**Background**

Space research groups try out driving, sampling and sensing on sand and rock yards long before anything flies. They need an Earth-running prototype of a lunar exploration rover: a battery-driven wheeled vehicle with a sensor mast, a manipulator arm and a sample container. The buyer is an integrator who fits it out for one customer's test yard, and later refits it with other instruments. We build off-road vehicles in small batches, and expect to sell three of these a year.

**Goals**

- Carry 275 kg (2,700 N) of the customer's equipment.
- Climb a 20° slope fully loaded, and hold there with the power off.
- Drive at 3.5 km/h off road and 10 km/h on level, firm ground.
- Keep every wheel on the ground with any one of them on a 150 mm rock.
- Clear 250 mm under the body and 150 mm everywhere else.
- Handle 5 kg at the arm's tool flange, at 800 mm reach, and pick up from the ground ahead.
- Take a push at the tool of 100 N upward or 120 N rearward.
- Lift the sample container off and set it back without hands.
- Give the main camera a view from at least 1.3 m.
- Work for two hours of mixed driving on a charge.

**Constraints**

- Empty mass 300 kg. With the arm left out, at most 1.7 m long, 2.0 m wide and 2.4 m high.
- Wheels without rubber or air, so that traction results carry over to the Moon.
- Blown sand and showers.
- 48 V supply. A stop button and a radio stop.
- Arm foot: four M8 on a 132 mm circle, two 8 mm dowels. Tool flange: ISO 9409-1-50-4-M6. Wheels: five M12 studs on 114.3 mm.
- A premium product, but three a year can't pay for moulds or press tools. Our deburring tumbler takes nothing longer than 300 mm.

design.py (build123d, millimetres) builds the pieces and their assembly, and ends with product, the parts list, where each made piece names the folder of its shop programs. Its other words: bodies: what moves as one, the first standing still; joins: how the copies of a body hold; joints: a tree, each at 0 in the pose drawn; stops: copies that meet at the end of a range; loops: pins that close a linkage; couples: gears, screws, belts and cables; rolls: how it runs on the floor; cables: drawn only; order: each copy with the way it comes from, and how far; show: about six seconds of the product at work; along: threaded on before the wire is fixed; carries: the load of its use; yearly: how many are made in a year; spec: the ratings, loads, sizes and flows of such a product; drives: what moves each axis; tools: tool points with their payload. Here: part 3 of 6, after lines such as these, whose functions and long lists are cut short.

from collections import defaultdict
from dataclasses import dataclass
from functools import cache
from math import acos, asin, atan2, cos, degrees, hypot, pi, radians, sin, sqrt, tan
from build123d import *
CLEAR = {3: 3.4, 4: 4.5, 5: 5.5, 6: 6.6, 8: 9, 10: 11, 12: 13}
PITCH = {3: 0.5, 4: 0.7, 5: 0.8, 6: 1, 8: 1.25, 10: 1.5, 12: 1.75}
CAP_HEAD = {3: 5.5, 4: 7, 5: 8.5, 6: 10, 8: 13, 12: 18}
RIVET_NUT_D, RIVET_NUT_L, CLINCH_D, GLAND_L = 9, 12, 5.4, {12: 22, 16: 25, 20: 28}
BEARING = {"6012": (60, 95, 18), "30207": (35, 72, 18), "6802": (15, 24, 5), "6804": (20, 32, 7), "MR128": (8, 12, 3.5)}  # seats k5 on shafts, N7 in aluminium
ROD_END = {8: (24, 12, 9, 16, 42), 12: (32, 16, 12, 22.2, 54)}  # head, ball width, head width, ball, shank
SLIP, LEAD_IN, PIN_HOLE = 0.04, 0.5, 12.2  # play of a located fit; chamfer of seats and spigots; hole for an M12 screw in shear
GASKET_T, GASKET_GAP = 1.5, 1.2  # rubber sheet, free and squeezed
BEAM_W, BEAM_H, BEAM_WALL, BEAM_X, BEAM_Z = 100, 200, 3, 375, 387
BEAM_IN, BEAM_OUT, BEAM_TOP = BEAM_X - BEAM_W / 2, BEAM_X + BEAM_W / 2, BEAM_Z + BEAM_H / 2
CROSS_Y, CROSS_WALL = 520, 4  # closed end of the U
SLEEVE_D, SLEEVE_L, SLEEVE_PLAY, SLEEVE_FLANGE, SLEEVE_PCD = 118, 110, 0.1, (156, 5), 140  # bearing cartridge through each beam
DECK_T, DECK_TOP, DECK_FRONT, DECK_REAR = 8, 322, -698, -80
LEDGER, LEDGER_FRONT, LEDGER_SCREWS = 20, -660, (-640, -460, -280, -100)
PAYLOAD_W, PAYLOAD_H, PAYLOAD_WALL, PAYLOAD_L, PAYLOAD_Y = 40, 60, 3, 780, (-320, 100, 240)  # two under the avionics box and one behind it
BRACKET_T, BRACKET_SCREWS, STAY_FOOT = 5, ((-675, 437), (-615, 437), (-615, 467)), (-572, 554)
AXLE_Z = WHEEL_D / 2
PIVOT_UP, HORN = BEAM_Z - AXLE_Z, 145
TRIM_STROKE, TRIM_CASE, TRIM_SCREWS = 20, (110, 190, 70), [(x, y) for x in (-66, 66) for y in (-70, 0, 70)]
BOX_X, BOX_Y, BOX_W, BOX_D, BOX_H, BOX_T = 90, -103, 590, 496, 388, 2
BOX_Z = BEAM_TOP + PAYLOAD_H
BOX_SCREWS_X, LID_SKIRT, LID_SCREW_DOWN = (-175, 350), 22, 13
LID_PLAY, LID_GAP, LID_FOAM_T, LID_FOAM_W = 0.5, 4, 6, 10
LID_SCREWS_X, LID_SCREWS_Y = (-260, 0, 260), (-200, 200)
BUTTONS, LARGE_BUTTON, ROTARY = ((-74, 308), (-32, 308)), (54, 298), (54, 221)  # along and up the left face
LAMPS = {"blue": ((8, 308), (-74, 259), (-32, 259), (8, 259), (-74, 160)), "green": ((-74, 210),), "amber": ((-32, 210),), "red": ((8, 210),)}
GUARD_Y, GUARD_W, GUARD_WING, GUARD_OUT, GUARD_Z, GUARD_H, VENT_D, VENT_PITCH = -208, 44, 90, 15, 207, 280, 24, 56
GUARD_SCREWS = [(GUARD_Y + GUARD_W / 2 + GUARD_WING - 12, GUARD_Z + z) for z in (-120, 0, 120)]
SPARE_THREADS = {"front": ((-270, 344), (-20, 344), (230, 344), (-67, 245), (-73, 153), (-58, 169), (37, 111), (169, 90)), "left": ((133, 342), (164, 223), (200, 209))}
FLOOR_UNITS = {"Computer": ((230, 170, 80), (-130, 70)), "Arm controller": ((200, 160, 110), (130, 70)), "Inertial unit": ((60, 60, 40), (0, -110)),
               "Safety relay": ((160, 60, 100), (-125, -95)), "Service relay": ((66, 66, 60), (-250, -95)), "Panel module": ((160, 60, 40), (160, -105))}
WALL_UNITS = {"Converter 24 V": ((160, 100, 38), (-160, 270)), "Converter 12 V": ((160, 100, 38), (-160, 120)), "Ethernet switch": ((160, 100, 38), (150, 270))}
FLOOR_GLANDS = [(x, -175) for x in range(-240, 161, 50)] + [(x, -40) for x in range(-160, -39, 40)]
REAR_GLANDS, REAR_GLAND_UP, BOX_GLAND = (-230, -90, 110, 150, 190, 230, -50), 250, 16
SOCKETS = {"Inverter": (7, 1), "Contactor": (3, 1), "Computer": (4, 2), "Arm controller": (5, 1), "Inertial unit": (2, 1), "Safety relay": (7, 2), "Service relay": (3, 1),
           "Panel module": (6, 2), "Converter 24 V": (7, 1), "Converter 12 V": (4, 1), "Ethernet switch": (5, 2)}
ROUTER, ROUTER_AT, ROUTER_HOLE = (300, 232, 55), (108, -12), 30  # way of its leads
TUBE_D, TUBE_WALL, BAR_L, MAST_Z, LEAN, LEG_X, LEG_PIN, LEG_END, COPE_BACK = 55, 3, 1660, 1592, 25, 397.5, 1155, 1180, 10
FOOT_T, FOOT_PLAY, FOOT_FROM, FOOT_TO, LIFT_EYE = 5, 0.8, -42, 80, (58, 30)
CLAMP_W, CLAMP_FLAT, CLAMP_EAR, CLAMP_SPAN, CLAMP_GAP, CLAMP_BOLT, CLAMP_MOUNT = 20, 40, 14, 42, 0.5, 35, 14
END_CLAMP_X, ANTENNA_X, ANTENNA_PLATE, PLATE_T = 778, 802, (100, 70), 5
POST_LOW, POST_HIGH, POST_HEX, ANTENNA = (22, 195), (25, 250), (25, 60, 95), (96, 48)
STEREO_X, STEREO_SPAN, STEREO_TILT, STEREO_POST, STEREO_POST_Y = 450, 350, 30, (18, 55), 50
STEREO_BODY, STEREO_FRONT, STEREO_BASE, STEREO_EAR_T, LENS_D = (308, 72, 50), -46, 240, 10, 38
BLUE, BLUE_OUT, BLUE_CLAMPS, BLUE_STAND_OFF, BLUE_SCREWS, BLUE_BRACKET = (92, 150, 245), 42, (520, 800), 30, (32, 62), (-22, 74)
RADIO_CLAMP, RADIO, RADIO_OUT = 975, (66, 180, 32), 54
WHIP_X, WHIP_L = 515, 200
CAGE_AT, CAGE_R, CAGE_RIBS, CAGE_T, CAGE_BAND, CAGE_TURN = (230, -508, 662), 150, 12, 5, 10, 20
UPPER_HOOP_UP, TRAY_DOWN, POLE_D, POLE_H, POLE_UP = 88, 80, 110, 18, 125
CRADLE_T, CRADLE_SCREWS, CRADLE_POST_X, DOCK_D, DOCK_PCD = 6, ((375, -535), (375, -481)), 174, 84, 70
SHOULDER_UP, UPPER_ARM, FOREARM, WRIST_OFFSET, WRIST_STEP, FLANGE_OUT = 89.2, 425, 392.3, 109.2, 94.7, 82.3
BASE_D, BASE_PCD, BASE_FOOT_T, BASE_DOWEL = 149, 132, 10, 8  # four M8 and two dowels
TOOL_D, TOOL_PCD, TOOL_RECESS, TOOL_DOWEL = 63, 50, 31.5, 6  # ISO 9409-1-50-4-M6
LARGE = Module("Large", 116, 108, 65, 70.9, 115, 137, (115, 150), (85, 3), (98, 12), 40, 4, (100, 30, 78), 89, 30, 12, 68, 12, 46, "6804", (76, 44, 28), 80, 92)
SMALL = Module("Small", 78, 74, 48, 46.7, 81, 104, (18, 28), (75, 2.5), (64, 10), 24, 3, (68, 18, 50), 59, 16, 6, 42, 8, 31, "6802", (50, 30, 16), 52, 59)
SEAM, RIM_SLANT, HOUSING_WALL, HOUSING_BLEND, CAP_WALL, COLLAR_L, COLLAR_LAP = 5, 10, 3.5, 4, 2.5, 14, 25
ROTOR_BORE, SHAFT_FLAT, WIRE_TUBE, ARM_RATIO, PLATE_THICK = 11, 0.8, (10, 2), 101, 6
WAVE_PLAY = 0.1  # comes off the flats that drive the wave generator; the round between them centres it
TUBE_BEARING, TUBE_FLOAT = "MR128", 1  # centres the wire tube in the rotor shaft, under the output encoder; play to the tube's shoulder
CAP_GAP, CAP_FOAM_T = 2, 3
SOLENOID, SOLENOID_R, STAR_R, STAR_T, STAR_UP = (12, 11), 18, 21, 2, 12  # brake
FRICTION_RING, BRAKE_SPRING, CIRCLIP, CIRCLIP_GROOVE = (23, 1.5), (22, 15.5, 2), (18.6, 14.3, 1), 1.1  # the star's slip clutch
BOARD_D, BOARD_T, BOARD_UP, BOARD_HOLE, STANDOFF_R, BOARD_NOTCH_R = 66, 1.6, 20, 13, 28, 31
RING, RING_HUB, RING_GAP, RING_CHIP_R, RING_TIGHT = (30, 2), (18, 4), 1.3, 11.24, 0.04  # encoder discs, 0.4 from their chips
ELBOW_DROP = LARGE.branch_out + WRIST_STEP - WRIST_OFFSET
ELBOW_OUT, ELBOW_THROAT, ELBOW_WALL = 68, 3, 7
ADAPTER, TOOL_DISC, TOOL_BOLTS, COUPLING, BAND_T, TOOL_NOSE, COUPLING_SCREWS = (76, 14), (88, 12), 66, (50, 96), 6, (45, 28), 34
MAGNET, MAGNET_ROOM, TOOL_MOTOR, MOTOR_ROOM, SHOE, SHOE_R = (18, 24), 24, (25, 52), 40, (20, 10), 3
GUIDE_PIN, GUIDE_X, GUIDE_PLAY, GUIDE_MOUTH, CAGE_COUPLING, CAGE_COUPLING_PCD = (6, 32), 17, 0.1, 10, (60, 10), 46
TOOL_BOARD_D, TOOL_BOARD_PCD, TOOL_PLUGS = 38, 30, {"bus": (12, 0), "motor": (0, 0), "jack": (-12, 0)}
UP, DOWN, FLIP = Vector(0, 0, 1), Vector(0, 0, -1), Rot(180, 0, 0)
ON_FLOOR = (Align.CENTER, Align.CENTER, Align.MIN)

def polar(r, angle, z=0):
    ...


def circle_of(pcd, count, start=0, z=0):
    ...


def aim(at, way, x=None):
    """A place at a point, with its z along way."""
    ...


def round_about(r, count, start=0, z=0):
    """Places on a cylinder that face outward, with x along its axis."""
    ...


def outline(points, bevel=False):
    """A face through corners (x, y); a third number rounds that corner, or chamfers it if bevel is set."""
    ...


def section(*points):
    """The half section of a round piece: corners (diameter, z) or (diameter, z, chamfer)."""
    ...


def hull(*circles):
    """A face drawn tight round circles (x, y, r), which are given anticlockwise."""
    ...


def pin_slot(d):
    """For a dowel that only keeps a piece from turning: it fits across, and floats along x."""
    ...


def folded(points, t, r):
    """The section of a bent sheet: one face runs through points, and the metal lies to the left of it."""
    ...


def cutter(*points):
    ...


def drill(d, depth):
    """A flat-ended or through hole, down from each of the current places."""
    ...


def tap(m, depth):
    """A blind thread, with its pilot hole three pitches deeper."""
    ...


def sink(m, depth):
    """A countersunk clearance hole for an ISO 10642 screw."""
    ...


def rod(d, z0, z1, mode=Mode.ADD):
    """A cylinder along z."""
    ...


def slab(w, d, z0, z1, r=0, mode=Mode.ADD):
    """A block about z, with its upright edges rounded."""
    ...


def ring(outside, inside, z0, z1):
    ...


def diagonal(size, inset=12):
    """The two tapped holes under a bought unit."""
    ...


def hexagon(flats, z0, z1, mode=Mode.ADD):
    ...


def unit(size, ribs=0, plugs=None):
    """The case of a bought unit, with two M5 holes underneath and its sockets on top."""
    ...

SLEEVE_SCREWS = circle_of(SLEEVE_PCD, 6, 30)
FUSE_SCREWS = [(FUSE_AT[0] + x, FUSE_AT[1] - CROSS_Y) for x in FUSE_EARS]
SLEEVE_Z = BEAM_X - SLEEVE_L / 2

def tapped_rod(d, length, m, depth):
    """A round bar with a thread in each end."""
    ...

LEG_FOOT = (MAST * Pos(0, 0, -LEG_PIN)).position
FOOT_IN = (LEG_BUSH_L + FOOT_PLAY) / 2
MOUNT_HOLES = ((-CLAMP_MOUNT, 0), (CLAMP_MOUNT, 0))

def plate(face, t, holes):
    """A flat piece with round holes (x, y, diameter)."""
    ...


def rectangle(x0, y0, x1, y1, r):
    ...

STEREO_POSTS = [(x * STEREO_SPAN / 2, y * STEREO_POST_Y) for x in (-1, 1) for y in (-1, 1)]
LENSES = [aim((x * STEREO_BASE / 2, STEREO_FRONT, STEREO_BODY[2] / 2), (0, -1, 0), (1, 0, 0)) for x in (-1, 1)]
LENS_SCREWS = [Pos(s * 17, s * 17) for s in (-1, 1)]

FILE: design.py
@cache
def make_stereo_housing():
    (w, d, h), wall = STEREO_BODY, 3
    top = lambda inset: [(w / 2 - inset, inset), (w / 2 - inset, h - inset), (w / 2 - 68, h - inset), (w / 2 - 84, h - 9 - inset)]
    both = lambda half: half + [(-x, z) for x, z in half[::-1]]
    with BuildPart() as p:
        extrude(Plane.XZ.offset(-STEREO_FRONT) * outline([(*at, 3) for at in both(top(0))]), d, dir=(0, 1, 0))
        for s in (-1, 1):
            with Locations((s * (STEREO_SPAN / 2 - 7), 0)):
                slab(38, 2 * STEREO_POST_Y + 24, 0, STEREO_EAR_T, 8)
            with Locations((s * (w / 2 + 5), STEREO_FRONT + d - 8)):
                slab(12, 16, 0, h - 4, 2)
        extrude(Plane.XZ.offset(-STEREO_FRONT - 7) * outline(both(top(wall))), d - 7 - wall, dir=(0, 1, 0), mode=Mode.SUBTRACT)
        with Locations([aim((s * 52, STEREO_FRONT, h / 2 - 4), (0, -1, 0), (1, 0, 0)) for s in (-1, 1)]):
            slab(12, 28, -2, 0, 2, Mode.SUBTRACT)
        with Locations(LENSES):
            drill(LENS_D - 5.6, 8)
        with Locations([lens * at for lens in LENSES for at in LENS_SCREWS]):
            drill(2.4, 12)
        with Locations([(x, y, STEREO_EAR_T) for x, y in STEREO_POSTS]):
            drill(CLEAR[6], STEREO_EAR_T)
        with Locations((0, 0, wall)):
            drill(14, wall)
    return p.part


@cache
def make_stereo_camera():
    with BuildPart() as p:
        slab(LENS_D + 4, LENS_D + 4, 0, 2, 3)
        rod(LENS_D - 2, 2, 5)
        rod(LENS_D - 6, -45, 0)
        with Locations([at * Pos(0, 0, 2) for at in LENS_SCREWS]):
            drill(3.2, 2)
    return p.part


@cache
def make_tapping_screw(d, length):
    with BuildPart() as p:
        revolve(section((0, -length), (0.6, -length), (d, 2.3 - length), (d, 0), (5.5, 0), (5.5, 2.4, 1), (0, 2.4)), Axis.Z)
    return p.part


@cache
def make_stereo_foot():
    return plate(hull((-STEREO_POST_Y, 0, 11), (STEREO_POST_Y, 0, 11)), PLATE_T, [*[(s * STEREO_POST_Y, 0, CLEAR[6]) for s in (-1, 1)], *[(*at, CLEAR[5]) for at in MOUNT_HOLES]])


@cache
def make_stereo_post():
    return tapped_rod(*STEREO_POST, 6, 14)


@cache
def make_computer_bracket():
    with BuildPart() as p:
        extrude(rectangle(BLUE_BRACKET[0], -CLAMP_W / 2, BLUE_BRACKET[1], CLAMP_W / 2, 0), BLUE_STAND_OFF)
        with Locations([(x, y, BLUE_STAND_OFF) for x, y in MOUNT_HOLES]):
            drill(CLEAR[5], BLUE_STAND_OFF)
            drill(10, 8)
        with Locations([(x, 0, BLUE_STAND_OFF) for x in BLUE_SCREWS]):
            tap(5, 12)
    return p.part


BLUE_REACH = (BLUE_CLAMPS[1] - BLUE_CLAMPS[0]) / 2
BLUE_HOLES = [(x - BLUE_OUT, s * BLUE_REACH) for x in BLUE_SCREWS for s in (-1, 1)]
BLUE_PLUGS = ((-18, 125), (18, 125), (-18, 85), (18, 85))


@cache
def make_vision_computer():
    """Fanless, with fins on both sides and sockets underneath."""
    w, d, h = BLUE
    with BuildPart() as p:
        Box(w, h, d, align=ON_FLOOR)
        with Locations((0, 0, d / 2)), GridLocations(w, 9, 2, 27):
            Box(14, 5, d, mode=Mode.SUBTRACT)
        slab(w - 16, 2 * BLUE_REACH + 20, 0, 4, 3)
        with Locations([(x, y, 4) for x, y in BLUE_HOLES]):
            drill(CLEAR[5], 4)
        with Locations([aim((x, -h / 2, z), (0, -1, 0)) for x, z in BLUE_PLUGS]):
            rod(16, 0, 22)
        with Locations((0, 50, d), (-14, -20, d), (14, 20, d)):
            slab(10, 60, 0, 1.5, 1)
    return p.part


RADIO_REACH = (RADIO_CLAMP - BLUE_CLAMPS[1]) / 2
RADIO_MOUNT = [(x, s * RADIO_REACH) for x, _ in MOUNT_HOLES for s in (-1, 1)]
RADIO_AT, RADIO_T = Pos(-RADIO_OUT, -8), 3


@cache
def make_radio_plate():
    """Its top is bent over as a sun roof."""
    top, width = RADIO_REACH + 30, RADIO_OUT + RADIO[0] / 2 + 6 + 24
    with BuildPart() as p:
        extrude(Plane.YZ.offset(24) * folded([(-RADIO_REACH - 16, 0), (top, 0), (top, 60)], RADIO_T, 4), width, dir=(-1, 0, 0))
        with Locations([Pos(x, y, RADIO_T) for x, y in RADIO_MOUNT] + [RADIO_AT * Pos(x, y, RADIO_T) for x, y in diagonal(RADIO)]):
            drill(CLEAR[5], RADIO_T)
    return p.part


@cache
def make_radio():
    return unit(RADIO)


@cache
def make_whip_aerial():
    with BuildPart() as p:
        slab(42, 18, 0, 3, 4)
        revolve(section((0, 3), (14, 3), (14, 30), (9, 40), (5, WHIP_L), (0, WHIP_L)), Axis.Z)
        with Locations([(x, y, 3) for x, y in MOUNT_HOLES]):
            drill(CLEAR[5], 3)
    return p.part


HARNESS_D = 9
HARNESS_OUT = (TUBE_D + HARNESS_D) / 2 + 0.5


def strap(tube, lead, width):
    """Wound round a tube and the cable that lies along its +x side."""
    loop = lambda out: hull((0, 0, tube / 2 + out), ((tube + lead + 1) / 2, 0, lead / 2 + 1 + out))
    with BuildPart() as p:
        extrude(loop(1.5), width / 2, both=True)
        extrude(loop(0), width / 2, both=True, mode=Mode.SUBTRACT)
    return p.part


@cache
def make_cable_strap():
    return strap(TUBE_D, HARNESS_D, 22)


@cache
def make_post_strap():
    return strap(POST_HIGH[0], 4, 16)


# ======== Avionics box; the origin is the middle of its underside
def on_wall(name, along, up, out=0):
    """A place on the outside of a wall, with z outward."""
    way = Vector({"front": (0, -1), "rear": (0, 1), "left": (1, 0), "right": (-1, 0)}[name])
    at = Vector(way.X * BOX_W / 2 + abs(way.Y) * along, way.Y * BOX_D / 2 + abs(way.X) * along, up)
    return aim(at + way * out, way, UP.cross(way))


LID_AT = BOX_H + LID_GAP
LID_SCREWS = {wall: [on_wall(wall, along, LID_AT - LID_SCREW_DOWN) for along in (LID_SCREWS_X if wall in ("front", "rear") else LID_SCREWS_Y)] for wall in ("front", "rear", "left", "right")}
SPARE_SCREWS = [on_wall(wall, *at) for wall, spots in SPARE_THREADS.items() for at in spots]
WALL_PLACES = {name: on_wall("front", *at, -BOX_T) * FLIP for name, (_, at) in WALL_UNITS.items()}
WALL_SCREWS = [WALL_PLACES[name] * Pos(x, y, -BOX_T) * FLIP for name, (size, _) in WALL_UNITS.items() for x, y in diagonal(size)]
FLOOR_SCREWS = [Pos(at) * Pos(hole) * FLIP for size, at in FLOOR_UNITS.values() for hole in diagonal(size)]
BOX_FEET = [Pos(x - BOX_X, y - BOX_Y, BOX_T) for x in BOX_SCREWS_X for y in PAYLOAD_Y[:2]]
VENTS = [(k - 2) * VENT_PITCH for k in range(5)]


@cache
def make_box_wall():
    w, d = BOX_W / 2, BOX_D / 2
    with BuildPart() as p:
        extrude(folded([(-w, d), (-w, -d), (w, -d), (w, d)], BOX_T, BOX_T), BOX_H, dir=UP)
        for size, spots in ((22.4, (*BUTTONS, LARGE_BUTTON, ROTARY)), (8.2, [at for some in LAMPS.values() for at in some]), (VENT_D, [(GUARD_Y, GUARD_Z + z) for z in VENTS]), (CLINCH_D, GUARD_SCREWS)):
            with Locations([on_wall("left", *at) for at in spots]):
                drill(size, BOX_T)
        with Locations(LID_SCREWS["front"] + LID_SCREWS["left"] + LID_SCREWS["right"] + SPARE_SCREWS):
            drill(CLINCH_D, BOX_T)
        with Locations(WALL_SCREWS):
            drill(CLEAR[5], BOX_T)
    return p.part


@cache
def make_box_floor():
    """Floor and rear wall."""
    w, d = BOX_W / 2 - BOX_T, BOX_D / 2
    with BuildPart() as p:
        extrude(Plane.YZ * folded([(BOX_T - d, 0), (d, 0), (d, BOX_H)], BOX_T, BOX_T), w, both=True)
        fillet(p.edges().filter_by(Axis.Z).group_by(Axis.Y)[0], 2 * BOX_T)
        with Locations(BOX_FEET):
            drill(CLEAR[6], BOX_T)
        with Locations(FLOOR_SCREWS):
            drill(CLEAR[5], BOX_T)
        with Locations([Pos(x, y, BOX_T) for x, y in FLOOR_GLANDS] + [on_wall("rear", x, REAR_GLAND_UP) for x in REAR_GLANDS]):
            drill(BOX_GLAND + 0.4, BOX_T)
        with Locations(LID_SCREWS["rear"]):
            drill(CLINCH_D, BOX_T)
    return p.part


@cache
def make_box_lid():
    w, d = BOX_W / 2 + LID_PLAY, BOX_D / 2 + LID_PLAY
    skirt = lambda half: folded([(-half, LID_AT - LID_SKIRT), (-half, LID_AT), (half, LID_AT), (half, LID_AT - LID_SKIRT)], BOX_T, BOX_T)
    with BuildPart() as p:
        extrude(Plane.XZ * skirt(w), d - BOX_T - 1, both=True)
        extrude(Plane.YZ * skirt(d), w - BOX_T - 1, both=True)
        with Locations([at * Pos(0, 0, BOX_T + LID_PLAY) for some in LID_SCREWS.values() for at in some]):
            drill(5, BOX_T)
        with Locations([Pos(ROUTER_AT) * Pos(x, y, LID_AT + BOX_T) for x, y in diagonal(ROUTER)]):
            drill(CLEAR[5], BOX_T)
        with Locations((*ROUTER_AT, LID_AT + BOX_T)):
            drill(ROUTER_HOLE, BOX_T)
    return p.part


@cache
def make_lid_foam():
    """Drawn free: the edge of the walls squeezes it by a third."""
    frame = lambda inset: rectangle(inset - BOX_W / 2, inset - BOX_D / 2, BOX_W / 2 - inset, BOX_D / 2 - inset, 3)
    return plate(frame(0.5) - frame(0.5 + LID_FOAM_W), LID_FOAM_T, [])


@cache
def make_router_gasket():
    w, d, _ = ROUTER
    return plate(rectangle(2 - w / 2, 2 - d / 2, w / 2 - 2, d / 2 - 2, 3), GASKET_T, [(0, 0, ROUTER_HOLE), *[(*at, CLEAR[5]) for at in diagonal(ROUTER)]])


GUARD_T = 1.5


@cache
def make_vent_guard():
    half = GUARD_W / 2
    with BuildPart() as p:
        extrude(Plane.XZ * folded([(-half, 0.5), (-half, GUARD_OUT), (half, GUARD_OUT), (half, 0), (half + GUARD_WING, 0)], GUARD_T, GUARD_T), GUARD_H / 2, both=True)
        with Locations([(0, y, GUARD_OUT + GUARD_T) for y in VENTS]):
            drill(VENT_D, GUARD_T)
        with Locations([(y - GUARD_Y, z - GUARD_Z, GUARD_T) for y, z in GUARD_SCREWS]):
            drill(CLEAR[4], GUARD_T)
    return p.part


@cache
def make_vent_filter():
    return plate(rectangle(2 - GUARD_W / 2, 4 - GUARD_H / 2, GUARD_W / 2 - 2, GUARD_H / 2 - 4, 2), GUARD_OUT, [])


@cache
def make_box_unit(name):
    return unit({**FLOOR_UNITS, **WALL_UNITS}[name][0], 7 if name in ("Computer", "Arm controller") else 0, SOCKETS[name])


@cache
def make_router():
    case, (w, d, h) = unit(ROUTER), ROUTER
    with BuildPart() as p:
        add(case)
        with Locations((0, 0, h * 0.62)):
            Box(w + 2, d + 2, 3, mode=Mode.SUBTRACT)
            Box(w - 4, d - 4, 3)
        with Locations((w / 2, -60, 17), (w / 2, 40, 17)):
            Box(6, 70, 16, mode=Mode.SUBTRACT)
    return p.part


def panel_part(thread_d, behind, *front):
    """A round part for a panel hole; z = 0 is the panel's face."""
    with BuildPart() as p:
        revolve(section((0, -behind), (0.85 * thread_d, -behind), (0.85 * thread_d, -12), (thread_d, -12), (thread_d, 0), *front, (0, front[-1][1])), Axis.Z)
    return p.part


@cache
def make_green_button():
    return panel_part(22, 36, (27, 0), (27, 3, 1), (19, 3), (19, 7, 1))


@cache
def make_switch_body():
    return panel_part(22, 36, (42, 0), (42, 6, 1), (32, 6), (32, 20, 1))


@cache
def make_main_button():
    with BuildPart() as p:
        revolve(section((0, 20), (26, 20), (26, 30, 2), (0, 30)), Axis.Z)
    return p.part


@cache
def make_rotary_body():
    return panel_part(22, 36, (42, 0), (42, 6, 1), (34, 6), (34, 14, 1))


@cache
def make_rotary_knob():
    with BuildPart() as p:
        rod(26, 14, 18)
        slab(8, 28, 18, 30, 2)
    return p.part


@cache
def make_lamp():
    return panel_part(8, 24, (13, 0), (13, 2, 0.5), (8, 2), (5, 6))


@cache
def make_stop_shroud():
    return panel_part(22, 28, (40, 0), (40, 26), (36, 26), (36, 10))


@cache
def make_stop_button():
    with BuildPart() as p:
        revolve(section((0, 10), (16, 10), (16, 16), (30, 16), (30, 25, 3), (0, 25)), Axis.Z)
    return p.part


# ======== Sample cage
@cache
def make_cage_rib():
    with BuildPart() as p:
        with BuildSketch():
            Circle(CAGE_R)
            Circle(CAGE_R - CAGE_BAND, mode=Mode.SUBTRACT)
            add(rectangle(POLE_D / 2, -CAGE_R, CAGE_R + 1, CAGE_R, 0), mode=Mode.INTERSECT)
        extrude(amount=CAGE_T / 2, both=True)
    return p.part


def hoop(up, band=None):
    """A ring, or a full disc, at that height above the cage's centre, notched for the ribs."""
    root, rim = round(sqrt((CAGE_R - CAGE_BAND) ** 2 - (abs(up) + CAGE_T / 2) ** 2), 2), round(sqrt(CAGE_R**2 - up**2)) - 2
    with BuildPart() as p:
        with BuildSketch():
            Circle(rim)
            if band:
                Circle(root - band, mode=Mode.SUBTRACT)
            with PolarLocations(root + 10, CAGE_RIBS):
                Rectangle(20, CAGE_T + 0.1, mode=Mode.SUBTRACT)
        extrude(amount=CAGE_T / 2, both=True)
    return p.part


@cache
def make_middle_hoop():
    return hoop(0, 6)


@cache
def make_upper_hoop():
    return hoop(UPPER_HOOP_UP, 6)


@cache
def make_cage_tray():
    return hoop(TRAY_DOWN)


@cache
def make_pole_ring():
    return ring(POLE_D, POLE_D - 2 * CAGE_T, 0, POLE_H)


@cache
def make_pole_disc():
    with BuildPart() as p:
        rod(POLE_D - 2 * CAGE_T - 0.1, 0, CAGE_T)
        rod(CLEAR[8], 0, CAGE_T, Mode.SUBTRACT)
        with Locations([at * Pos(0, 0, CAGE_T) for at in CAGE_COUPLING_SCREWS]):
            drill(CLEAR[5], CAGE_T)
    return p.part


CAGE_COUPLING_SCREWS, GUIDES = circle_of(CAGE_COUPLING_PCD, 2, 40), circle_of(2 * GUIDE_X, 2)


@cache
def make_cage_coupling():
    """The passive half for the arm. The magnet only pulls on its face; two pins in the nose take side force, twist and tilt."""
    d, t = CAGE_COUPLING
    with BuildPart() as p:
        revolve(section((8, 0), (d, 0, LEAD_IN), (d, t, 1), (8, t)), Axis.Z)
        with Locations([at * Pos(0, 0, t) for at in GUIDES]):
            drill(GUIDE_PIN[0], t)
        with Locations([at * Pos(0, 0, t) for at in CAGE_COUPLING_SCREWS]):
            sink(5, t)
    return p.part


@cache
def make_contact_plug():
    """Enters the nose's jack once the guide pins are in."""
    with BuildPart() as p:
        revolve(section((0, -8), (8, -8), (8, 0), (6.35, 0), (6.35, JACK_L - 1, 1.5), (0, JACK_L - 1)), Axis.Z)
    return p.part


DOCK_H = CAGE_AT[2] - POLE_UP - POLE_H - BEAM_TOP - CRADLE_T
DOCK_PLUG = (40, 14)  # passive half of the cradle's coupling


@cache
def make_dock_plug():
    d, h = DOCK_PLUG
    with BuildPart() as p:
        revolve(section((8, -h), (d, -h, 3), (d, 0), (8, 0)), Axis.Z)
    return p.part


@cache
def make_dock():
    with BuildPart() as p:
        revolve(section((0, 0), (DOCK_D, 0), (DOCK_D, DOCK_H, 2), (DOCK_PLUG[0] + 0.2, DOCK_H, 2), (DOCK_PLUG[0] + 0.2, DOCK_H - DOCK_PLUG[1]), (0, DOCK_H - DOCK_PLUG[1])), Axis.Z)
        with Locations([at * FLIP for at in circle_of(DOCK_PCD, 2, 90)]):
            drill(5, 12)
    return p.part


@cache
def make_cradle_plate():
    x, y, _ = CAGE_AT
    holes = [(CRADLE_POST_X - x, 0, CLEAR[8]), *[(a - x, b - y, CLEAR[6]) for a, b in CRADLE_SCREWS], *[(0, s * DOCK_PCD / 2, CLEAR[5]) for s in (-1, 1)]]
    return plate(rectangle(CRADLE_POST_X - x - 18, -48, BEAM_X - x + 14, 48, 8), CRADLE_T, holes)


# ======== Arm
GEAR_AT, OUTPUT_PILOT, LEAD_SLOT, WAVE_L, FLANGE_RELIEF = SEAM + 1, 5, 6, 8, 1
RIM = Rot(0, -RIM_SLANT, 0)
STANDOFFS = circle_of(2 * STANDOFF_R, 3, 90)
SOLENOID_AT, LEAD_ANGLE = Pos(polar(SOLENOID_R, 135)), 235


def branch_face(m):
    return aim((m.branch_out, 0, m.branch_up), (1, 0, 0), UP)


def socket_screws(m):
    """Six radial screws hold a spigot in its socket, whose face is z = 0."""
    return round_about(m.branch / 2 - 0.2, 6, 30, -m.socket[1] / 2)


def socket(m, face):
    bore, depth = m.socket
    with Locations(face):
        add(cutter((bore + 2 * LEAD_IN, 0), (bore, -LEAD_IN), (bore, -depth), (0, -depth)), mode=Mode.SUBTRACT)
    with Locations([face * at for at in socket_screws(m)]):
        sink(m.screw, (m.branch - bore) / 2 + 1)


def spigot(m):
    """The corners of a spigot's section, from its bore round to its shoulder."""
    bore, depth = m.socket
    return (bore - 13, 0.5 - depth, LEAD_IN), (bore - SLIP, 0.5 - depth, LEAD_IN), (bore - SLIP, 0)


def spigot_threads(m):
    with Locations(socket_screws(m)):
        drill(m.screw, (m.branch - m.socket[0]) / 2 + 7.5)


def gear_top(m):
    return GEAR_AT + m.gear[1]


def gear_screws(m):
    return [at * FLIP for at in circle_of(m.gear_pcd, m.gear_count, 180 / m.gear_count)]


def output_screws(m, z=0):
    return circle_of(m.output_pcd, m.output_count, z=z)


def plate_screws(m):
    return circle_of(m.plate_pcd, 3, 60)


def lead_radius(m):
    """Where the motor's lead leaves the stator."""
    return min(m.stator[0] / 2 - 2, BOARD_NOTCH_R)


def housing_skin(m, stock=0):
    """Barrel and branch, cut off at the slanted rim; stock lengthens all three ends."""
    with BuildPart() as p:
        with Locations(Rot(0, 0, 180)):
            rod(m.barrel, -20, m.cap_up)
        with Locations(branch_face(m)):
            rod(m.branch, -m.branch_out, stock)
        fillet(p.edges().filter_by(GeomType.BSPLINE), HOUSING_BLEND)
        split(bisect_by=Plane.XY.offset(SEAM - stock))
        split(bisect_by=Plane(Pos(0, 0, m.rim_up + stock) * RIM), keep=Keep.BOTTOM)
    return p.part


def housing_bores(m):
    """Each step of the bore from the output end up: diameter, from, to."""
    _, seat, width = BEARING[m.bearing]
    tops = [(m.gear[0], gear_top(m)), (seat - 3, m.web_up - width), (seat, m.web_up), (m.stator[0] - 4, m.web_up + 3), (m.stator[0] + SLIP, m.plate_up), (m.barrel - 2 * HOUSING_WALL, m.cap_up)]
    return [(d, z0, z1) for (d, z1), z0 in zip(tops, [SEAM] + [z for _, z in tops])]


def port_depth(m):
    return m.branch_out - m.stator[0] / 2 - 2.5


def housing(m):
    skin = housing_skin(m)
    with BuildPart() as p:
        add(skin)
        for d, z0, z1 in housing_bores(m):
            rod(d, z0, z1, Mode.SUBTRACT)
        socket(m, branch_face(m))
        with Locations(branch_face(m)):
            drill(m.port, port_depth(m))  # cable way past the stator
        with Locations([Pos(0, 0, gear_top(m)) * at for at in gear_screws(m)]):
            tap(m.screw, 2 * m.screw)
        with Locations([Pos(0, 0, m.plate_up) * at for at in plate_screws(m)]):
            tap(m.screw, 2 * m.screw)
    return p.part


def output_bore(m):
    return BEARING[m.bearing][0] + 4


def output_flange(m):
    """Bears on the gear's output only; its rim runs clear of the housing."""
    tube, pilot, rim = BEARING[TUBE_BEARING][0], output_bore(m) - SLIP, SEAM - FLANGE_RELIEF
    with BuildPart() as p:
        revolve(section((tube, 0, LEAD_IN), (spigot(m)[0][0], 0), *spigot(m), (seam_bore(m), 0), (seam_bore(m), rim, LEAD_IN), (m.gear[2], rim), (m.gear[2], SEAM), (pilot, SEAM),
                        (pilot, SEAM + OUTPUT_PILOT, LEAD_IN), (tube, SEAM + OUTPUT_PILOT, LEAD_IN)), Axis.Z)
        spigot_threads(m)
        with Locations(output_screws(m, SEAM)):
            drill(CLEAR[m.screw], SEAM)
    return p.part


def seam_bore(m):
    return m.socket[0] + 4


def board_at(m):
    return m.plate_up + PLATE_THICK + BOARD_UP


def tube_top(m):
    return board_at(m) + BOARD_T + RING_GAP + RING[1] + RING_HUB[1]


def tube_bearing_at(m):
    return board_at(m) - RING_GAP - BEARING[TUBE_BEARING][2]


def wire_tube(m):
    """Turns with the output, and carries the cable and the output encoder's ring.

    It stands on a shoulder in the flange, and runs in a bearing 4 mm under the ring. What is left, 0.03 off centre, stays put and is calibrated against the motor's encoder.
    """
    (d, wall), end = WIRE_TUBE, BEARING[TUBE_BEARING][0]
    bore, low, high, top = d - 2 * wall, SEAM + OUTPUT_PILOT, tube_bearing_at(m) - TUBE_FLOAT, tube_top(m)
    with BuildPart() as p:
        revolve(section((bore, 0), (end - SLIP, 0, 0.3), (end - SLIP, low), (d, low), (d, high), (end, high), (end, top, 0.3), (bore, top)), Axis.Z)
    return p.part


REAR_BEARING, PLATE_PILOT = "6802", 1.5


def shaft_flats(m):
    """A pair of flats at each end drives the wave generator and the friction rings: diameter, from, to."""
    seat = m.plate_up + PLATE_THICK + STAR_UP - 2 * FRICTION_RING[1] - BRAKE_SPRING[2]
    return (BEARING[m.bearing][0], gear_top(m) - 1 - WAVE_L, gear_top(m) - 1), (BEARING[REAR_BEARING][0], seat, board_at(m) - RING_GAP)


def across_flats(m):
    return [d - 2 * SHAFT_FLAT - play for (d, _, _), play in zip(shaft_flats(m), (WAVE_PLAY, 0))]


def circlip_at(m):
    return m.plate_up + PLATE_THICK + STAR_UP + STAR_T + FRICTION_RING[1]


def flatted(d, play):
    """The hole that goes over such an end."""
    with BuildSketch() as s:
        Circle((d + play) / 2)
        Rectangle(d + play - 2 * SHAFT_FLAT, 2 * d, mode=Mode.INTERSECT)
    return s.face()


def rotor_shaft(m):
    d, rear = BEARING[m.bearing][0], BEARING[REAR_BEARING][0]
    z0, seat, z1 = shaft_flats(m)[0][1], m.plate_up - PLATE_PILOT, shaft_flats(m)[1][2]
    relief = [(d + 3, seat - 1.5), (rear + 3, seat - 1.5)] if d > rear else []
    pocket, floor = BEARING[TUBE_BEARING][1], tube_bearing_at(m)
    with BuildPart() as p:
        revolve(section((ROTOR_BORE, z0), (d, z0, LEAD_IN), (d, m.web_up), (d + 3, m.web_up), *relief, (rear + 3, seat), (rear, seat), (rear, z1, LEAD_IN),
                        (pocket, z1, 0.3), (pocket, floor), (ROTOR_BORE, floor)), Axis.Z)
        groove = circlip_at(m) + CIRCLIP[2]
        revolve(section((CIRCLIP[1], groove - CIRCLIP_GROOVE), (d + 1, groove - CIRCLIP_GROOVE), (d + 1, groove), (CIRCLIP[1], groove)), Axis.Z, mode=Mode.SUBTRACT)
        for (size, low, high), across in zip(shaft_flats(m), across_flats(m)):
            with GridLocations(size, 0, 2, 1):
                slab(size - across, size, low, high, mode=Mode.SUBTRACT)
    return p.part


def notch(m):
    """Where the cable passes the bearing plate: x of the notch's round end, and its width."""
    return m.stator[0] / 2 + 7, 12


def bearing_plate(m):
    _, seat, width = BEARING[REAR_BEARING]
    d, (x, w) = m.barrel - 2 * HOUSING_WALL - 1, notch(m)
    with BuildPart() as p:
        revolve(section((seat, -PLATE_PILOT, 0.3), (m.stator[0], -PLATE_PILOT, 0.3), (m.stator[0], 0), (d, 0, LEAD_IN), (d, PLATE_THICK, LEAD_IN), (seat - 3, PLATE_THICK), (seat - 3, width - PLATE_PILOT), (seat, width - PLATE_PILOT)), Axis.Z)
        extrude(hull((x, 0, w / 2), (d, 0, w / 2)), PLATE_THICK, dir=UP, mode=Mode.SUBTRACT)
        # Open to the rim, so that the motor's lead is laid in from the side.
        extrude(Rot(0, 0, LEAD_ANGLE) * Pos(0, 0, -PLATE_PILOT) * hull((lead_radius(m), 0, LEAD_SLOT / 2), (d, 0, LEAD_SLOT / 2)), PLATE_THICK + PLATE_PILOT, dir=UP, mode=Mode.SUBTRACT)
        for size, spots in ((CLEAR[m.screw], plate_screws(m)), (3, STANDOFFS), (4, [SOLENOID_AT])):
            with Locations([at * Pos(0, 0, PLATE_THICK) for at in spots]):
                drill(size, PLATE_THICK + PLATE_PILOT)
    return p.part


UPPER_PILLAR = 10


def cap(m):
    r, seat = m.barrel / 2, board_at(m) + BOARD_T + UPPER_PILLAR
    dome = lambda t: Plane.XZ * outline([(0, m.rim_up - 20), (r - t, m.rim_up - 20), (r - t, m.cap_up - 3 - t, 9 - t), (r * 0.4, m.cap_up - t, 80), (0, m.cap_up - t)])
    with BuildPart() as p:
        revolve(dome(0), Axis.Z)
        revolve(dome(CAP_WALL), Axis.Z, mode=Mode.SUBTRACT)
        split(bisect_by=Plane(Pos(0, 0, m.rim_up) * RIM).offset(CAP_GAP))
        with Locations(STANDOFFS):
            rod(9, seat, m.cap_up - 3.2)
        with Locations([at * Pos(0, 0, m.cap_up) for at in STANDOFFS]):
            drill(6.2, m.cap_up - seat - 3)
            drill(CLEAR[3], m.cap_up - seat)
    return p.part


def cap_foam(m):
    """Lies on the housing's slanted rim. Drawn free: the cap squeezes it by a third."""
    r = m.barrel / 2
    oval = lambda size: hull(*[(s * round(r / cos(radians(RIM_SLANT)) - r, 1), 0, size) for s in (-1, 1)])
    return plate(oval(r - 0.3) - oval(r - HOUSING_WALL - 0.8), CAP_FOAM_T, [])


def collar(m):
    """Bonded into the end of an arm tube."""
    d, lap, end = m.tube[0], m.tube[0] - 2 * m.tube[1] - 0.2, COLLAR_L + COLLAR_LAP
    with BuildPart() as p:
        revolve(section((spigot(m)[0][0], 3), *spigot(m), (m.branch, 0, LEAD_IN), (m.branch, 5), (d, COLLAR_L - 2), (d, COLLAR_L), (lap, COLLAR_L), (lap, end, 1), (lap - 6, end, LEAD_IN), (lap - 6, 3)), Axis.Z)
        spigot_threads(m)
    return p.part


def arm_tube(m, length):
    return ring(m.tube[0], m.tube[0] - 2 * m.tube[1], 0, length)


@cache
def make_large_housing():
    return housing(LARGE)


@cache
def make_small_housing():
    return housing(SMALL)


@cache
def make_large_flange():
    return output_flange(LARGE)


@cache
def make_small_flange():
    return output_flange(SMALL)


@cache
def make_large_wire_tube():
    return wire_tube(LARGE)


@cache
def make_small_wire_tube():
    return wire_tube(SMALL)


@cache
def make_large_shaft():
    return rotor_shaft(LARGE)


@cache
def make_small_shaft():
    return rotor_shaft(SMALL)


@cache
def make_large_plate():
    return bearing_plate(LARGE)


@cache
def make_small_plate():
    return bearing_plate(SMALL)


@cache
def make_large_cap():
    return cap(LARGE)


@cache
def make_small_cap():
    return cap(SMALL)


@cache
def make_large_foam():
    return cap_foam(LARGE)


@cache
def make_small_foam():
    return cap_foam(SMALL)


@cache
def make_large_collar():
    return collar(LARGE)


@cache
def make_small_collar():
    return collar(SMALL)


UPPER_TUBE_L = UPPER_ARM - 2 * (LARGE.branch_out + COLLAR_L)
FORE_TUBE_L = FOREARM - ELBOW_OUT - SMALL.branch_out - 2 * COLLAR_L


@cache
def make_upper_tube():
    return arm_tube(LARGE, UPPER_TUBE_L)


@cache
def make_forearm_tube():
    return arm_tube(SMALL, FORE_TUBE_L)


ELBOW_FACE = aim((ELBOW_OUT, 0, -ELBOW_DROP), (1, 0, 0), UP)


def elbow_body(wall, past):
    """A bend that narrows from the large joint to the forearm, less wall, and past longer at both ends."""
    inside = Vector(LARGE.branch / 2 + ELBOW_THROAT, 0, ELBOW_THROAT + SMALL.branch / 2 - ELBOW_DROP)
    wires = []
    for k in range(9):
        f = k / 8
        r = (LARGE.branch + (SMALL.branch - LARGE.branch) * f * f * (3 - 2 * f)) / 2
        out = Vector(-cos(f * pi / 2), 0, -sin(f * pi / 2))
        across = Plane(inside + out * (r + ELBOW_THROAT), x_dir=out, z_dir=out.cross(Vector(0, 1, 0)))
        wires.append(Wire([Edge.make_circle(r - wall, across, a, a + 90) for a in range(0, 360, 90)]))
    ends = [Solid.extrude(Face(wires[0]), UP * (past - inside.Z)), Solid.extrude(Face(wires[-1]), Vector(ELBOW_OUT + past - inside.X, 0, 0))]
    faces = [face for piece in (Solid.make_loft(wires), *ends) for face in piece.faces()]
    seams = [Face(wire).center() for wire in (wires[0], wires[-1])]
    return Solid(Shell([face for face in faces if all((face.center(CenterOf.MASS) - at).length > 0.1 for at in seams)]))


@cache
def make_elbow():
    skin, room = elbow_body(0, 0), elbow_body(ELBOW_WALL, 1)
    with BuildPart() as p:
        add(skin)
        add(room, mode=Mode.SUBTRACT)
        socket(LARGE, Location())
        socket(SMALL, ELBOW_FACE)
    return p.part


BASE_H = SHOULDER_UP - LARGE.branch_up


@cache
def make_arm_base():
    with BuildPart() as p:
        revolve(section((70, 0, LEAD_IN), (BASE_D, 0, 1), (BASE_D, BASE_FOOT_T, 2), (LARGE.branch, BASE_FOOT_T, 2), (LARGE.branch, BASE_H), (70, BASE_H)), Axis.Z)
        socket(LARGE, Pos(0, 0, BASE_H))
        for d, spots in ((CLEAR[8], circle_of(BASE_PCD, 4, 45, BASE_FOOT_T)), (BASE_DOWEL, circle_of(BASE_PCD, 2, z=BASE_FOOT_T))):
            with Locations(spots):
                drill(d, BASE_FOOT_T)
    return p.part


TOOL_FACE = FLANGE_OUT - SMALL.branch_up
TOOL_SOCKET = aim(polar(SMALL.branch / 2, 180, -16.5), polar(1, 180), UP)


@cache
def make_tool_flange():
    with BuildPart() as p:
        revolve(section((32, 0), (SMALL.branch, 0), (SMALL.branch, -24, 1), (TOOL_D, -24), (TOOL_D, -TOOL_FACE, 1), (TOOL_RECESS, -TOOL_FACE, LEAD_IN), (TOOL_RECESS, 6 - TOOL_FACE), (20, 6 - TOOL_FACE), (20, -24), (32, -24)), Axis.Z)
        socket(SMALL, Location())
        with Locations([at * FLIP for at in circle_of(TOOL_PCD, 4, 45, -TOOL_FACE)]):
            tap(6, 10)
        with Locations(Pos(TOOL_PCD / 2, 0, -TOOL_FACE) * FLIP):
            drill(TOOL_DOWEL, 8)
        with Locations(TOOL_SOCKET):
            drill(8, SMALL.branch / 2 - 14)
    return p.part


@cache
def make_wrist_socket():
    with BuildPart() as p:
        revolve(section((0, -10), (8, -10), (8, 0), (11, 0), (11, 8, 1), (0, 8)), Axis.Z)
    return p.part


# ---- Bought parts of a joint
def gear_neck(m):
    """Length of a gear screw's clearance hole, above its counterbore."""
    return m.gear_screw - 1.75 * m.screw

@cache
def make_gear(m):
    """Circular spline, with the outer ring of the crossed-roller bearing."""
    d, _, out = m.gear
    with BuildPart() as p:
        revolve(section((out + 0.1, GEAR_AT), (d - SLIP, GEAR_AT), (d - SLIP, gear_top(m), LEAD_IN), (out - 11.9, gear_top(m)), (out - 11.9, gear_top(m) - 9), (out + 0.1, gear_top(m) - 9)), Axis.Z)
        with Locations([Pos(0, 0, GEAR_AT) * at for at in gear_screws(m)]):
            drill(CLEAR[m.screw], m.gear[1])
            drill(CAP_HEAD[m.screw] + 0.5, m.gear[1] - gear_neck(m))
    return p.part


def output_thick(m):
    return 2.5 * m.screw - 0.5


@cache
def make_gear_output(m):
    """Inner ring of the bearing, with the flexible cup."""
    out, disc = m.gear[2], SEAM + output_thick(m)
    with BuildPart() as p:
        revolve(section((output_bore(m), SEAM), (out, SEAM), (out, disc), (out - 12, disc), (out - 12, gear_top(m) - 1), (out - 14, gear_top(m) - 1), (out - 14, disc), (output_bore(m), disc)), Axis.Z)
        with Locations([at * FLIP for at in output_screws(m, SEAM)]):
            drill(m.screw, output_thick(m) - 1)
    return p.part


@cache
def make_wave_generator(m):
    d, low, high = shaft_flats(m)[0]
    hole = flatted(d, SLIP)
    with BuildPart() as p:
        rod(m.gear[2] - 14.1, low, high)
        extrude(hole, high, dir=UP, mode=Mode.SUBTRACT)
    return p.part


@cache
def make_stator(m):
    return ring(m.stator[0], m.stator[1], m.web_up + 3, m.web_up + 3 + m.stator[2])


@cache
def make_rotor(m):
    return ring(m.stator[1] - 1, BEARING[m.bearing][0] + 3 + SLIP, m.web_up + 3, m.web_up + 2 + m.stator[2])


@cache
def make_seam_ring(m):
    """A V-ring, drawn free: it is stretched over the flange, and only its thin lip bears on the housing."""
    bore, d = seam_bore(m) - 0.8, m.branch + 1
    with BuildPart() as p:
        revolve(section((bore, 0), (d, 0), (d, SEAM - 2), (bore + 3, SEAM - 2), (d, SEAM - 0.1), (d - 0.8, SEAM + 0.4), (bore + 1.6, SEAM - 1.7), (bore, SEAM - 1.7)), Axis.Z)
    return p.part


@cache
def make_solenoid():
    """Drawn pulled in: without current its pin rises between the star's teeth."""
    with BuildPart() as p:
        rod(4, -5, 0)
        rod(SOLENOID[0], 0, SOLENOID[1] - 1)
        rod(4, 0, SOLENOID[1])
    return p.part


@cache
def make_brake_star():
    """Free on the shaft, between two sprung friction rings: it holds the arm's weight, and slips if the pin catches it at speed."""
    with BuildPart() as p:
        with BuildSketch():
            Circle(SOLENOID_R - 4)
            with PolarLocations(0, 4):
                add(hull((8, 0, 4), (STAR_R - 2.5, 0, 2.5)))
            Circle(BEARING[REAR_BEARING][0] / 2 + 0.1, mode=Mode.SUBTRACT)
        extrude(amount=STAR_T)
    return p.part


@cache
def make_friction_ring():
    hole = flatted(BEARING[REAR_BEARING][0], 0.2)
    with BuildPart() as p:
        with BuildSketch():
            Circle(FRICTION_RING[0] / 2)
            add(hole, mode=Mode.SUBTRACT)
        extrude(amount=FRICTION_RING[1])
    return p.part


@cache
def make_brake_spring():
    """A nested wave spring, drawn as the room that it takes when fitted."""
    return ring(BRAKE_SPRING[0], BRAKE_SPRING[1], 0, BRAKE_SPRING[2])


@cache
def make_circlip():
    outside, bore, t = CIRCLIP
    with BuildPart() as p:
        rod(outside, 0, t)
        rod(bore, 0, t, Mode.SUBTRACT)
        with Locations((outside / 2, 0)):
            slab(outside / 2, 2, 0, t, mode=Mode.SUBTRACT)
    return p.part


@cache
def make_motor_ring():
    return ring(RING[0], BEARING[REAR_BEARING][0] - RING_TIGHT, 0, RING[1])


RING_SCREW = aim((-RING_HUB[0] / 2, 0, RING[1] + RING_HUB[1] / 2), (-1, 0, 0), UP)
RING_SCREW_L = (RING_HUB[0] - BEARING[TUBE_BEARING][0]) // 2


@cache
def make_output_ring():
    """Its hub has a set screw, so that it comes off and frees the board and the output flange."""
    bore, top = BEARING[TUBE_BEARING][0] + SLIP, RING[1] + RING_HUB[1]
    with BuildPart() as p:
        revolve(section((bore, 0), (RING[0], 0), (RING[0], RING[1]), (RING_HUB[0], RING[1]), (RING_HUB[0], top), (bore, top)), Axis.Z)
        with Locations(RING_SCREW):
            drill(3, RING_SCREW_L + 1)
    return p.part


def pillar(length):
    with BuildPart() as p:
        hexagon(5.5, 0, length)
        rod(3, -6, 0)
        with Locations((0, 0, length)):
            drill(3, 7)
    return p.part


@cache
def make_lower_pillar():
    return pillar(BOARD_UP)


@cache
def make_upper_pillar():
    return pillar(UPPER_PILLAR)


@cache
def make_driver_board():
    with BuildPart() as p:
        with BuildSketch():
            Circle(BOARD_D / 2)
            Circle(BOARD_HOLE / 2, mode=Mode.SUBTRACT)
            with Locations(STANDOFFS):
                Circle(1.6, mode=Mode.SUBTRACT)
            for a in (0, LEAD_ANGLE):  # the bus and the motor's lead come up here
                add(Rot(0, 0, a) * hull((BOARD_NOTCH_R, 0, LEAD_SLOT / 2), (BOARD_D, 0, LEAD_SLOT / 2)), mode=Mode.SUBTRACT)
        extrude(amount=BOARD_T)
    return p.part


# ======== Tool coupling; z points away from the flange
COUPLING_HOLES = [(x * COUPLING_SCREWS / 2, y * COUPLING_SCREWS / 2) for x in (-1, 1) for y in (-1, 1)]
TOOL_WEB, MAGNET_AT, NOSE_AT, NOSE_ROOM, JACK_L = (78, 84), 88, COUPLING[1] + BAND_T, 18, 15
TOOL_MOTOR_SCREWS, MOTOR_BOSS, JACK_D, COUPLING_R, JACK_LEAD = circle_of(17, 2, 45), 7.5, 12, 3, (-13.5, 0)
PLUG_AT, PLUG_L, PLUG_THREAD = aim((-COUPLING[0] / 2, 0, TOOL_WEB[0] - 9), (-1, 0, 0), UP), 12, 6
CLIP_THREADS = [aim((COUPLING[0] / 2, y, 75), (1, 0, 0)) for y in (-17, 17)]
TOOL_STANDOFFS, GUIDE_DEPTH = circle_of(TOOL_BOARD_PCD, 2, 90), GUIDE_PIN[1] - CAGE_COUPLING[1] + 2
SHOES, SHOE_L = [(0, s * (MAGNET[0] + 1 + SHOE[1]) / 2) for s in (-1, 1)], NOSE_AT + TOOL_NOSE[1] - TOOL_WEB[1]


def magnet_room(inset=0):
    """Holds the magnet between its two shoes."""
    w, d = MAGNET_ROOM / 2 - inset, SHOES[1][1] + SHOE[1] / 2 + 0.1 - inset
    return rectangle(-w, -d, w, d, max(SHOE_R + 0.5 - inset, 0))


def shoe_window(y, inset=0):
    w, d = (size / 2 + 0.1 - inset for size in SHOE)
    return rectangle(-w, y - d, w, y + d, max(SHOE_R + 0.1 - inset, 0))


@cache
def make_tool_adapter():
    d, t = ADAPTER
    with BuildPart() as p:
        revolve(section((20, -5), (TOOL_RECESS - SLIP, -5, LEAD_IN), (TOOL_RECESS - SLIP, 0), (d, 0, 1), (d, t, 1), (30, t, LEAD_IN), (30, t - 4), (20, t - 4)), Axis.Z)
        with Locations(circle_of(TOOL_PCD, 4, 45, t)):
            drill(CLEAR[6], t)
            drill(11, 7)
        with Locations(circle_of(TOOL_BOLTS, 4, z=t)):
            drill(4, t)
        extrude(Pos(TOOL_PCD / 2, 0) * pin_slot(TOOL_DOWEL), t, dir=UP, mode=Mode.SUBTRACT)  # the spigot centres it, and the flange's dowel clocks it
    return p.part


@cache
def make_tool_disc():
    d, t = TOOL_DISC
    with BuildPart() as p:
        revolve(section((20, -3), (30 - SLIP, -3, LEAD_IN), (30 - SLIP, 0), (d, 0, 1), (d, t, 1), (20, t)), Axis.Z)
        with Locations(circle_of(TOOL_BOLTS, 4, z=t)):
            drill(CLEAR[4], t)
            drill(8, 5)
        with Locations([Pos(at) * FLIP for at in COUPLING_HOLES]):
            sink(4, t)
        with Locations([at * Pos(0, 0, t) for at in TOOL_STANDOFFS]):
            tap(3, 7)
    return p.part


@cache
def make_tool_board():
    return plate(Circle(TOOL_BOARD_D / 2), BOARD_T, [(at.position.X, at.position.Y, 3.2) for at in TOOL_STANDOFFS])


@cache
def make_coupling_body():
    w, length = COUPLING
    with BuildPart() as p:
        slab(w, w, 0, length, COUPLING_R)
        rod(MOTOR_ROOM, 0, TOOL_WEB[0], Mode.SUBTRACT)
        rod(MOTOR_BOSS, *TOOL_WEB, Mode.SUBTRACT)
        extrude(Pos(0, 0, TOOL_WEB[1]) * magnet_room(), length, dir=UP, mode=Mode.SUBTRACT)
        with Locations((*JACK_LEAD, length)):
            drill(6, length - TOOL_WEB[0])
        with Locations([at * Pos(0, 0, TOOL_WEB[1]) for at in TOOL_MOTOR_SCREWS]):
            drill(CLEAR[3], 6)
        with Locations([Pos(at) * end for at in COUPLING_HOLES for end in (FLIP, Pos(0, 0, length))]):
            tap(4, 10)
        with Locations(PLUG_AT):
            drill(12, w / 2)
        with Locations(CLIP_THREADS):
            tap(3, 6)
    return p.part


@cache
def make_coupling_band():
    """Insulates the nose from the body."""
    w = COUPLING[0] / 2
    return plate(rectangle(-w, -w, w, w, COUPLING_R) - magnet_room(), BAND_T, [(*at, CLEAR[4]) for at in COUPLING_HOLES])


@cache
def make_coupling_nose():
    w, length = TOOL_NOSE
    with BuildPart() as p:
        slab(w, w, 0, length, COUPLING_R)
        rod(JACK_D, 0, length, Mode.SUBTRACT)
        extrude(magnet_room(), NOSE_ROOM, dir=UP, mode=Mode.SUBTRACT)
        for _, y in SHOES:
            extrude(shoe_window(y), length, dir=UP, mode=Mode.SUBTRACT)
        with Locations([(x, y, length) for x, y in COUPLING_HOLES]):
            drill(CLEAR[4], length)
            drill(8, 7)
        with Locations([at * Pos(0, 0, length) for at in GUIDES]):
            bore = GUIDE_PIN[0] + GUIDE_PLAY
            add(cutter((GUIDE_MOUTH, 0), (bore, (bore - GUIDE_MOUTH) / 2), (bore, -GUIDE_DEPTH), (0, -GUIDE_DEPTH - 0.2 * bore)), mode=Mode.SUBTRACT)
    return p.part


@cache
def make_pole_shoe():
    """Two of these lead the magnet's flux to the nose's face; a quarter turn shorts it within them."""
    with BuildPart() as p:
        slab(*SHOE, 0, SHOE_L, SHOE_R)
    return p.part


@cache
def make_coupling_jack():
    return ring(JACK_D - SLIP, 6.4, TOOL_NOSE[1] - JACK_L, TOOL_NOSE[1])


@cache
def make_magnet_motor():
    with BuildPart() as p:
        rod(TOOL_MOTOR[0], -TOOL_MOTOR[1], 0)
        rod(7, 0, 2.5)
        rod(4.05, -10, 3, Mode.SUBTRACT)
        with Locations(TOOL_MOTOR_SCREWS):
            drill(3, 5)
    return p.part


@cache
def make_magnet_shaft():
    with BuildPart() as p:
        rod(4, -10, 22)
        with Locations((2.5, 0)):
            slab(2, 4, 10, 22, mode=Mode.SUBTRACT)
    return p.part


@cache
def make_switch_magnet():
    with BuildPart() as p:
        rod(4 + SLIP, 0, 12)
        with Locations((2.52, 0)):
            slab(2, 5, 0, 12, mode=Mode.SUBTRACT)
    hole = p.part
    with BuildPart() as p:
        rod(MAGNET[0], 0, MAGNET[1])
        add(hole, mode=Mode.SUBTRACT)
    return p.part


@cache
def make_coupling_plug():
    with BuildPart() as p:
        revolve(section((0, -PLUG_THREAD), (12, -PLUG_THREAD), (12, 0), (17, 0), (17, PLUG_L, 2), (0, PLUG_L)), Axis.Z)
    return p.part


# ======== Where each copy goes, what carries it, and the order of assembly
places, bodies, joins, order = defaultdict(list), defaultdict(list), [], []
joints, couples, loops, drives, cables = [], [], [], [], []
SCREWS = {"Cap": "ISO4762", "Button": "ISO7380", "Sunk": "ISO10642", "Hex": "ISO4017", "Set": "ISO4026"}
standard = {}


def xyz(v):
    return [round(c, 5) for c in v]


def thread(d, start, way, depth, male=False, pitch=None):
    start = start.position if isinstance(start, Location) else Vector(start)
    return {"male": male, "d": d, "pitch": pitch or PITCH[d], "from": xyz(start), "to": xyz(start + Vector(way) * depth)}


def way_of(place, way=UP):
    return (place * Pos(way)).position - place.position


class Bench:
    """A group of pieces that is built up in its own frame. Its steps are those of the product, or of a sub-assembly."""

    def __init__(self, frame=Location(), body="chassis", steps=None):
        self.frame, self.body, self.steps = frame, body, [] if steps is None else steps

    def at(self, place=Location(), body=None):
        """The same group, seen from another frame or body."""
        return Bench(self.frame * place, body or self.body, self.steps)

    def point(self, *at):
        return xyz((self.frame * Pos(*at)).position)

    def way(self, way=UP):
        return xyz(way_of(self.frame, Vector(way).normalized()))

    def name(self, piece, spot, body=None):
        places[piece].append(self.frame * spot)
        bodies[body or self.body].append(copy := f"{piece}-{len(places[piece])}")
        return copy

    def move(self, copies, way, travel, **how):
        self.steps.append({"put": copies, **({"from": self.way(way), "travel": travel} if self.steps and travel else {}), **how})
        return copies

    def put(self, piece, spot=Location(), way=UP, travel=40, body=None, **how):
        """One copy, which comes from way."""
        return self.move([self.name(piece, spot, body)], way, travel, **how)[0]

    def each(self, piece, spots, travel=20, back=False, aside=None):
        """Copies that each come along their own z, after a move from aside if need be; those that come the same way share a step."""
        copies, ways = [self.name(piece, spot) for spot in spots], defaultdict(list)
        for copy, spot in zip(copies, spots):
            ways[tuple(xyz(way_of(spot, DOWN if back else UP)))].append((copy, spot))
        for way, some in ways.items():
            path = {"path": [xyz(way_of(self.frame, Vector(way) * travel)), xyz(way_of(self.frame * some[0][1], aside))]} if aside else {}
            self.move([copy for copy, _ in some], way, 0 if aside else travel, **path)
        return copies

    def unit(self, parts, spot=Location(), way=UP, travel=40):
        """The parts of one bought unit, each with the body that carries it."""
        return self.move([self.name(piece, spot, body) for piece, body in parts], way, travel)

    def screws(self, kind, m, length, spots, travel=0):
        standard[piece := f"{kind} screw M{m}x{length}"] = {"bought": f"{SCREWS[kind]} M{m}x{length}", "finish": "stainless steel"}
        return self.each(piece, spots, travel or length + 1)

    def nuts(self, m, spots, travel=18, **how):
        standard[piece := f"Lock nut M{m}"] = {"bought": f"ISO7040 M{m}"}
        return self.each(piece, spots, travel, **how)

    def rivet_nuts(self, spots, tube):
        join(self.each("Rivet nut", spots, RIVET_NUT_L + 1), tube, "crimp")

    def bearing(self, size, spot, inner, outer, way, travel):
        return self.unit([(f"Inner ring {size}", inner), (f"Outer ring {size}", outer)], spot, way, travel)

    def fit(self, name, group, way, travel):
        self.steps.append({"group": name, "steps": group.steps})
        self.steps.append({"put": [f"@{name}"], **({"from": self.way(way), "travel": travel} if len(self.steps) > 1 else {})})

    def hinge(self, name, on, moves, at=(0, 0, 0), axis=UP, **more):
        joints.append({"name": name, "type": "hinge", "on": on, "moves": moves, "at": self.point(at), "axis": self.way(axis), **more})


def join(copies, other, how):
    joins.extend([copy, other, how] for copy in ([copies] if isinstance(copies, str) else copies))


def tie_rod(m, a, b, shaft, body="chassis", balls=(None, None)):
    """A rod between the balls at places a and b. shaft puts its pieces along z from a, and is given the distance."""
    span = b.position - a.position
    g = Bench(aim(a.position, span, way_of(a).cross(span).cross(span)), body)
    near, far = shaft(g, span.length)
    standard[nut := f"Thin nut M{m}"] = {"bought": f"ISO4035 M{m}"}
    ends, world = [], Bench(body=body, steps=g.steps)
    for ball, out, face, carrier in ((a, -span, Pos(0, 0, near) * FLIP, balls[0]), (b, span, Pos(0, 0, far), balls[1])):
        g.each(nut, [face])
        head = aim(ball.position, out.cross(way_of(ball)).cross(out), -out)
        ends.append(world.move([world.name(f"Rod end M{m}", head), world.name(f"Rod ball M{m}", ball, carrier)], out, ROD_END[m][4]))
    return g, ends


def one_piece(piece, length):
    def shaft(g, span):
        g.put(piece, Pos(0, 0, (span - length) / 2))
        return (span - length) / 2, (span + length) / 2

    return shaft


rover = Bench(steps=order)
SIDES = (("left", 1), ("right", -1))


def side_frame(s):
    return aim((0, 0, AXLE_Z), (s, 0, 0), (0, s, 0))


def weld_chassis():
    """TIG welded in a jig."""
    cross = rover.put("Cross beam", Pos(0, CROSS_Y, BEAM_Z))
    beams, rails = {}, []
    for side, s in SIDES:
        beams[s] = rover.put(f"{side.title()} beam", Pos(s * BEAM_X, 0, BEAM_Z), (s, 0, 0))
        join(beams[s], cross, "weld")
    for side, s in SIDES:
        join(rover.put("Ledger", Pos(s * (BEAM_IN - LEDGER / 2), 0, DECK_TOP - DECK_T - LEDGER / 2), (-s, 0, 0)), beams[s], "weld")
        clevis = rover.at(Pos(s * LEG_X, LEG_FOOT.Y, BEAM_TOP))
        join(foot := clevis.put("Mast foot"), beams[s], "weld")
        join([clevis.put("Mast cheek", aim((x, 0, 0), (1, 0, 0), (0, 1, 0))) for x in (-FOOT_IN - FOOT_T, FOOT_IN)], foot, "weld")
    for y in PAYLOAD_Y:
        rails.append(rover.put("Payload rail", Pos(0, y, BEAM_TOP + PAYLOAD_H / 2)))
        join(list(beams.values()), rails[-1], "weld")
    for y, rail in zip(PAYLOAD_Y, rails):
        rover.rivet_nuts([Pos(x, y, BOX_Z) for x in BOX_SCREWS_X], rail)
    rover.rivet_nuts([Pos(x, CROSS_Y + y, BEAM_TOP) for x, y in TRIM_SCREWS + FUSE_SCREWS], cross)
    rover.rivet_nuts([Pos(x, y, BEAM_TOP) for x, y in CRADLE_SCREWS], beams[1])
    for side, s in SIDES:
        rover.rivet_nuts([aim((s * BEAM_OUT, y, z), (s, 0, 0)) for y, z in BRACKET_SCREWS], beams[s])
        pivot = rover.at(side_frame(s) * Pos(0, PIVOT_UP))
        pivot.rivet_nuts([at * Pos(0, 0, BEAM_OUT) for at in SLEEVE_SCREWS], beams[s])
        pivot.put("Pivot sleeve", Pos(0, 0, SLEEVE_Z), UP, SLEEVE_L + 5)
        pivot.screws("Button", 6, 16, [at * Pos(0, 0, SLEEVE_Z + SLEEVE_L) for at in SLEEVE_SCREWS])
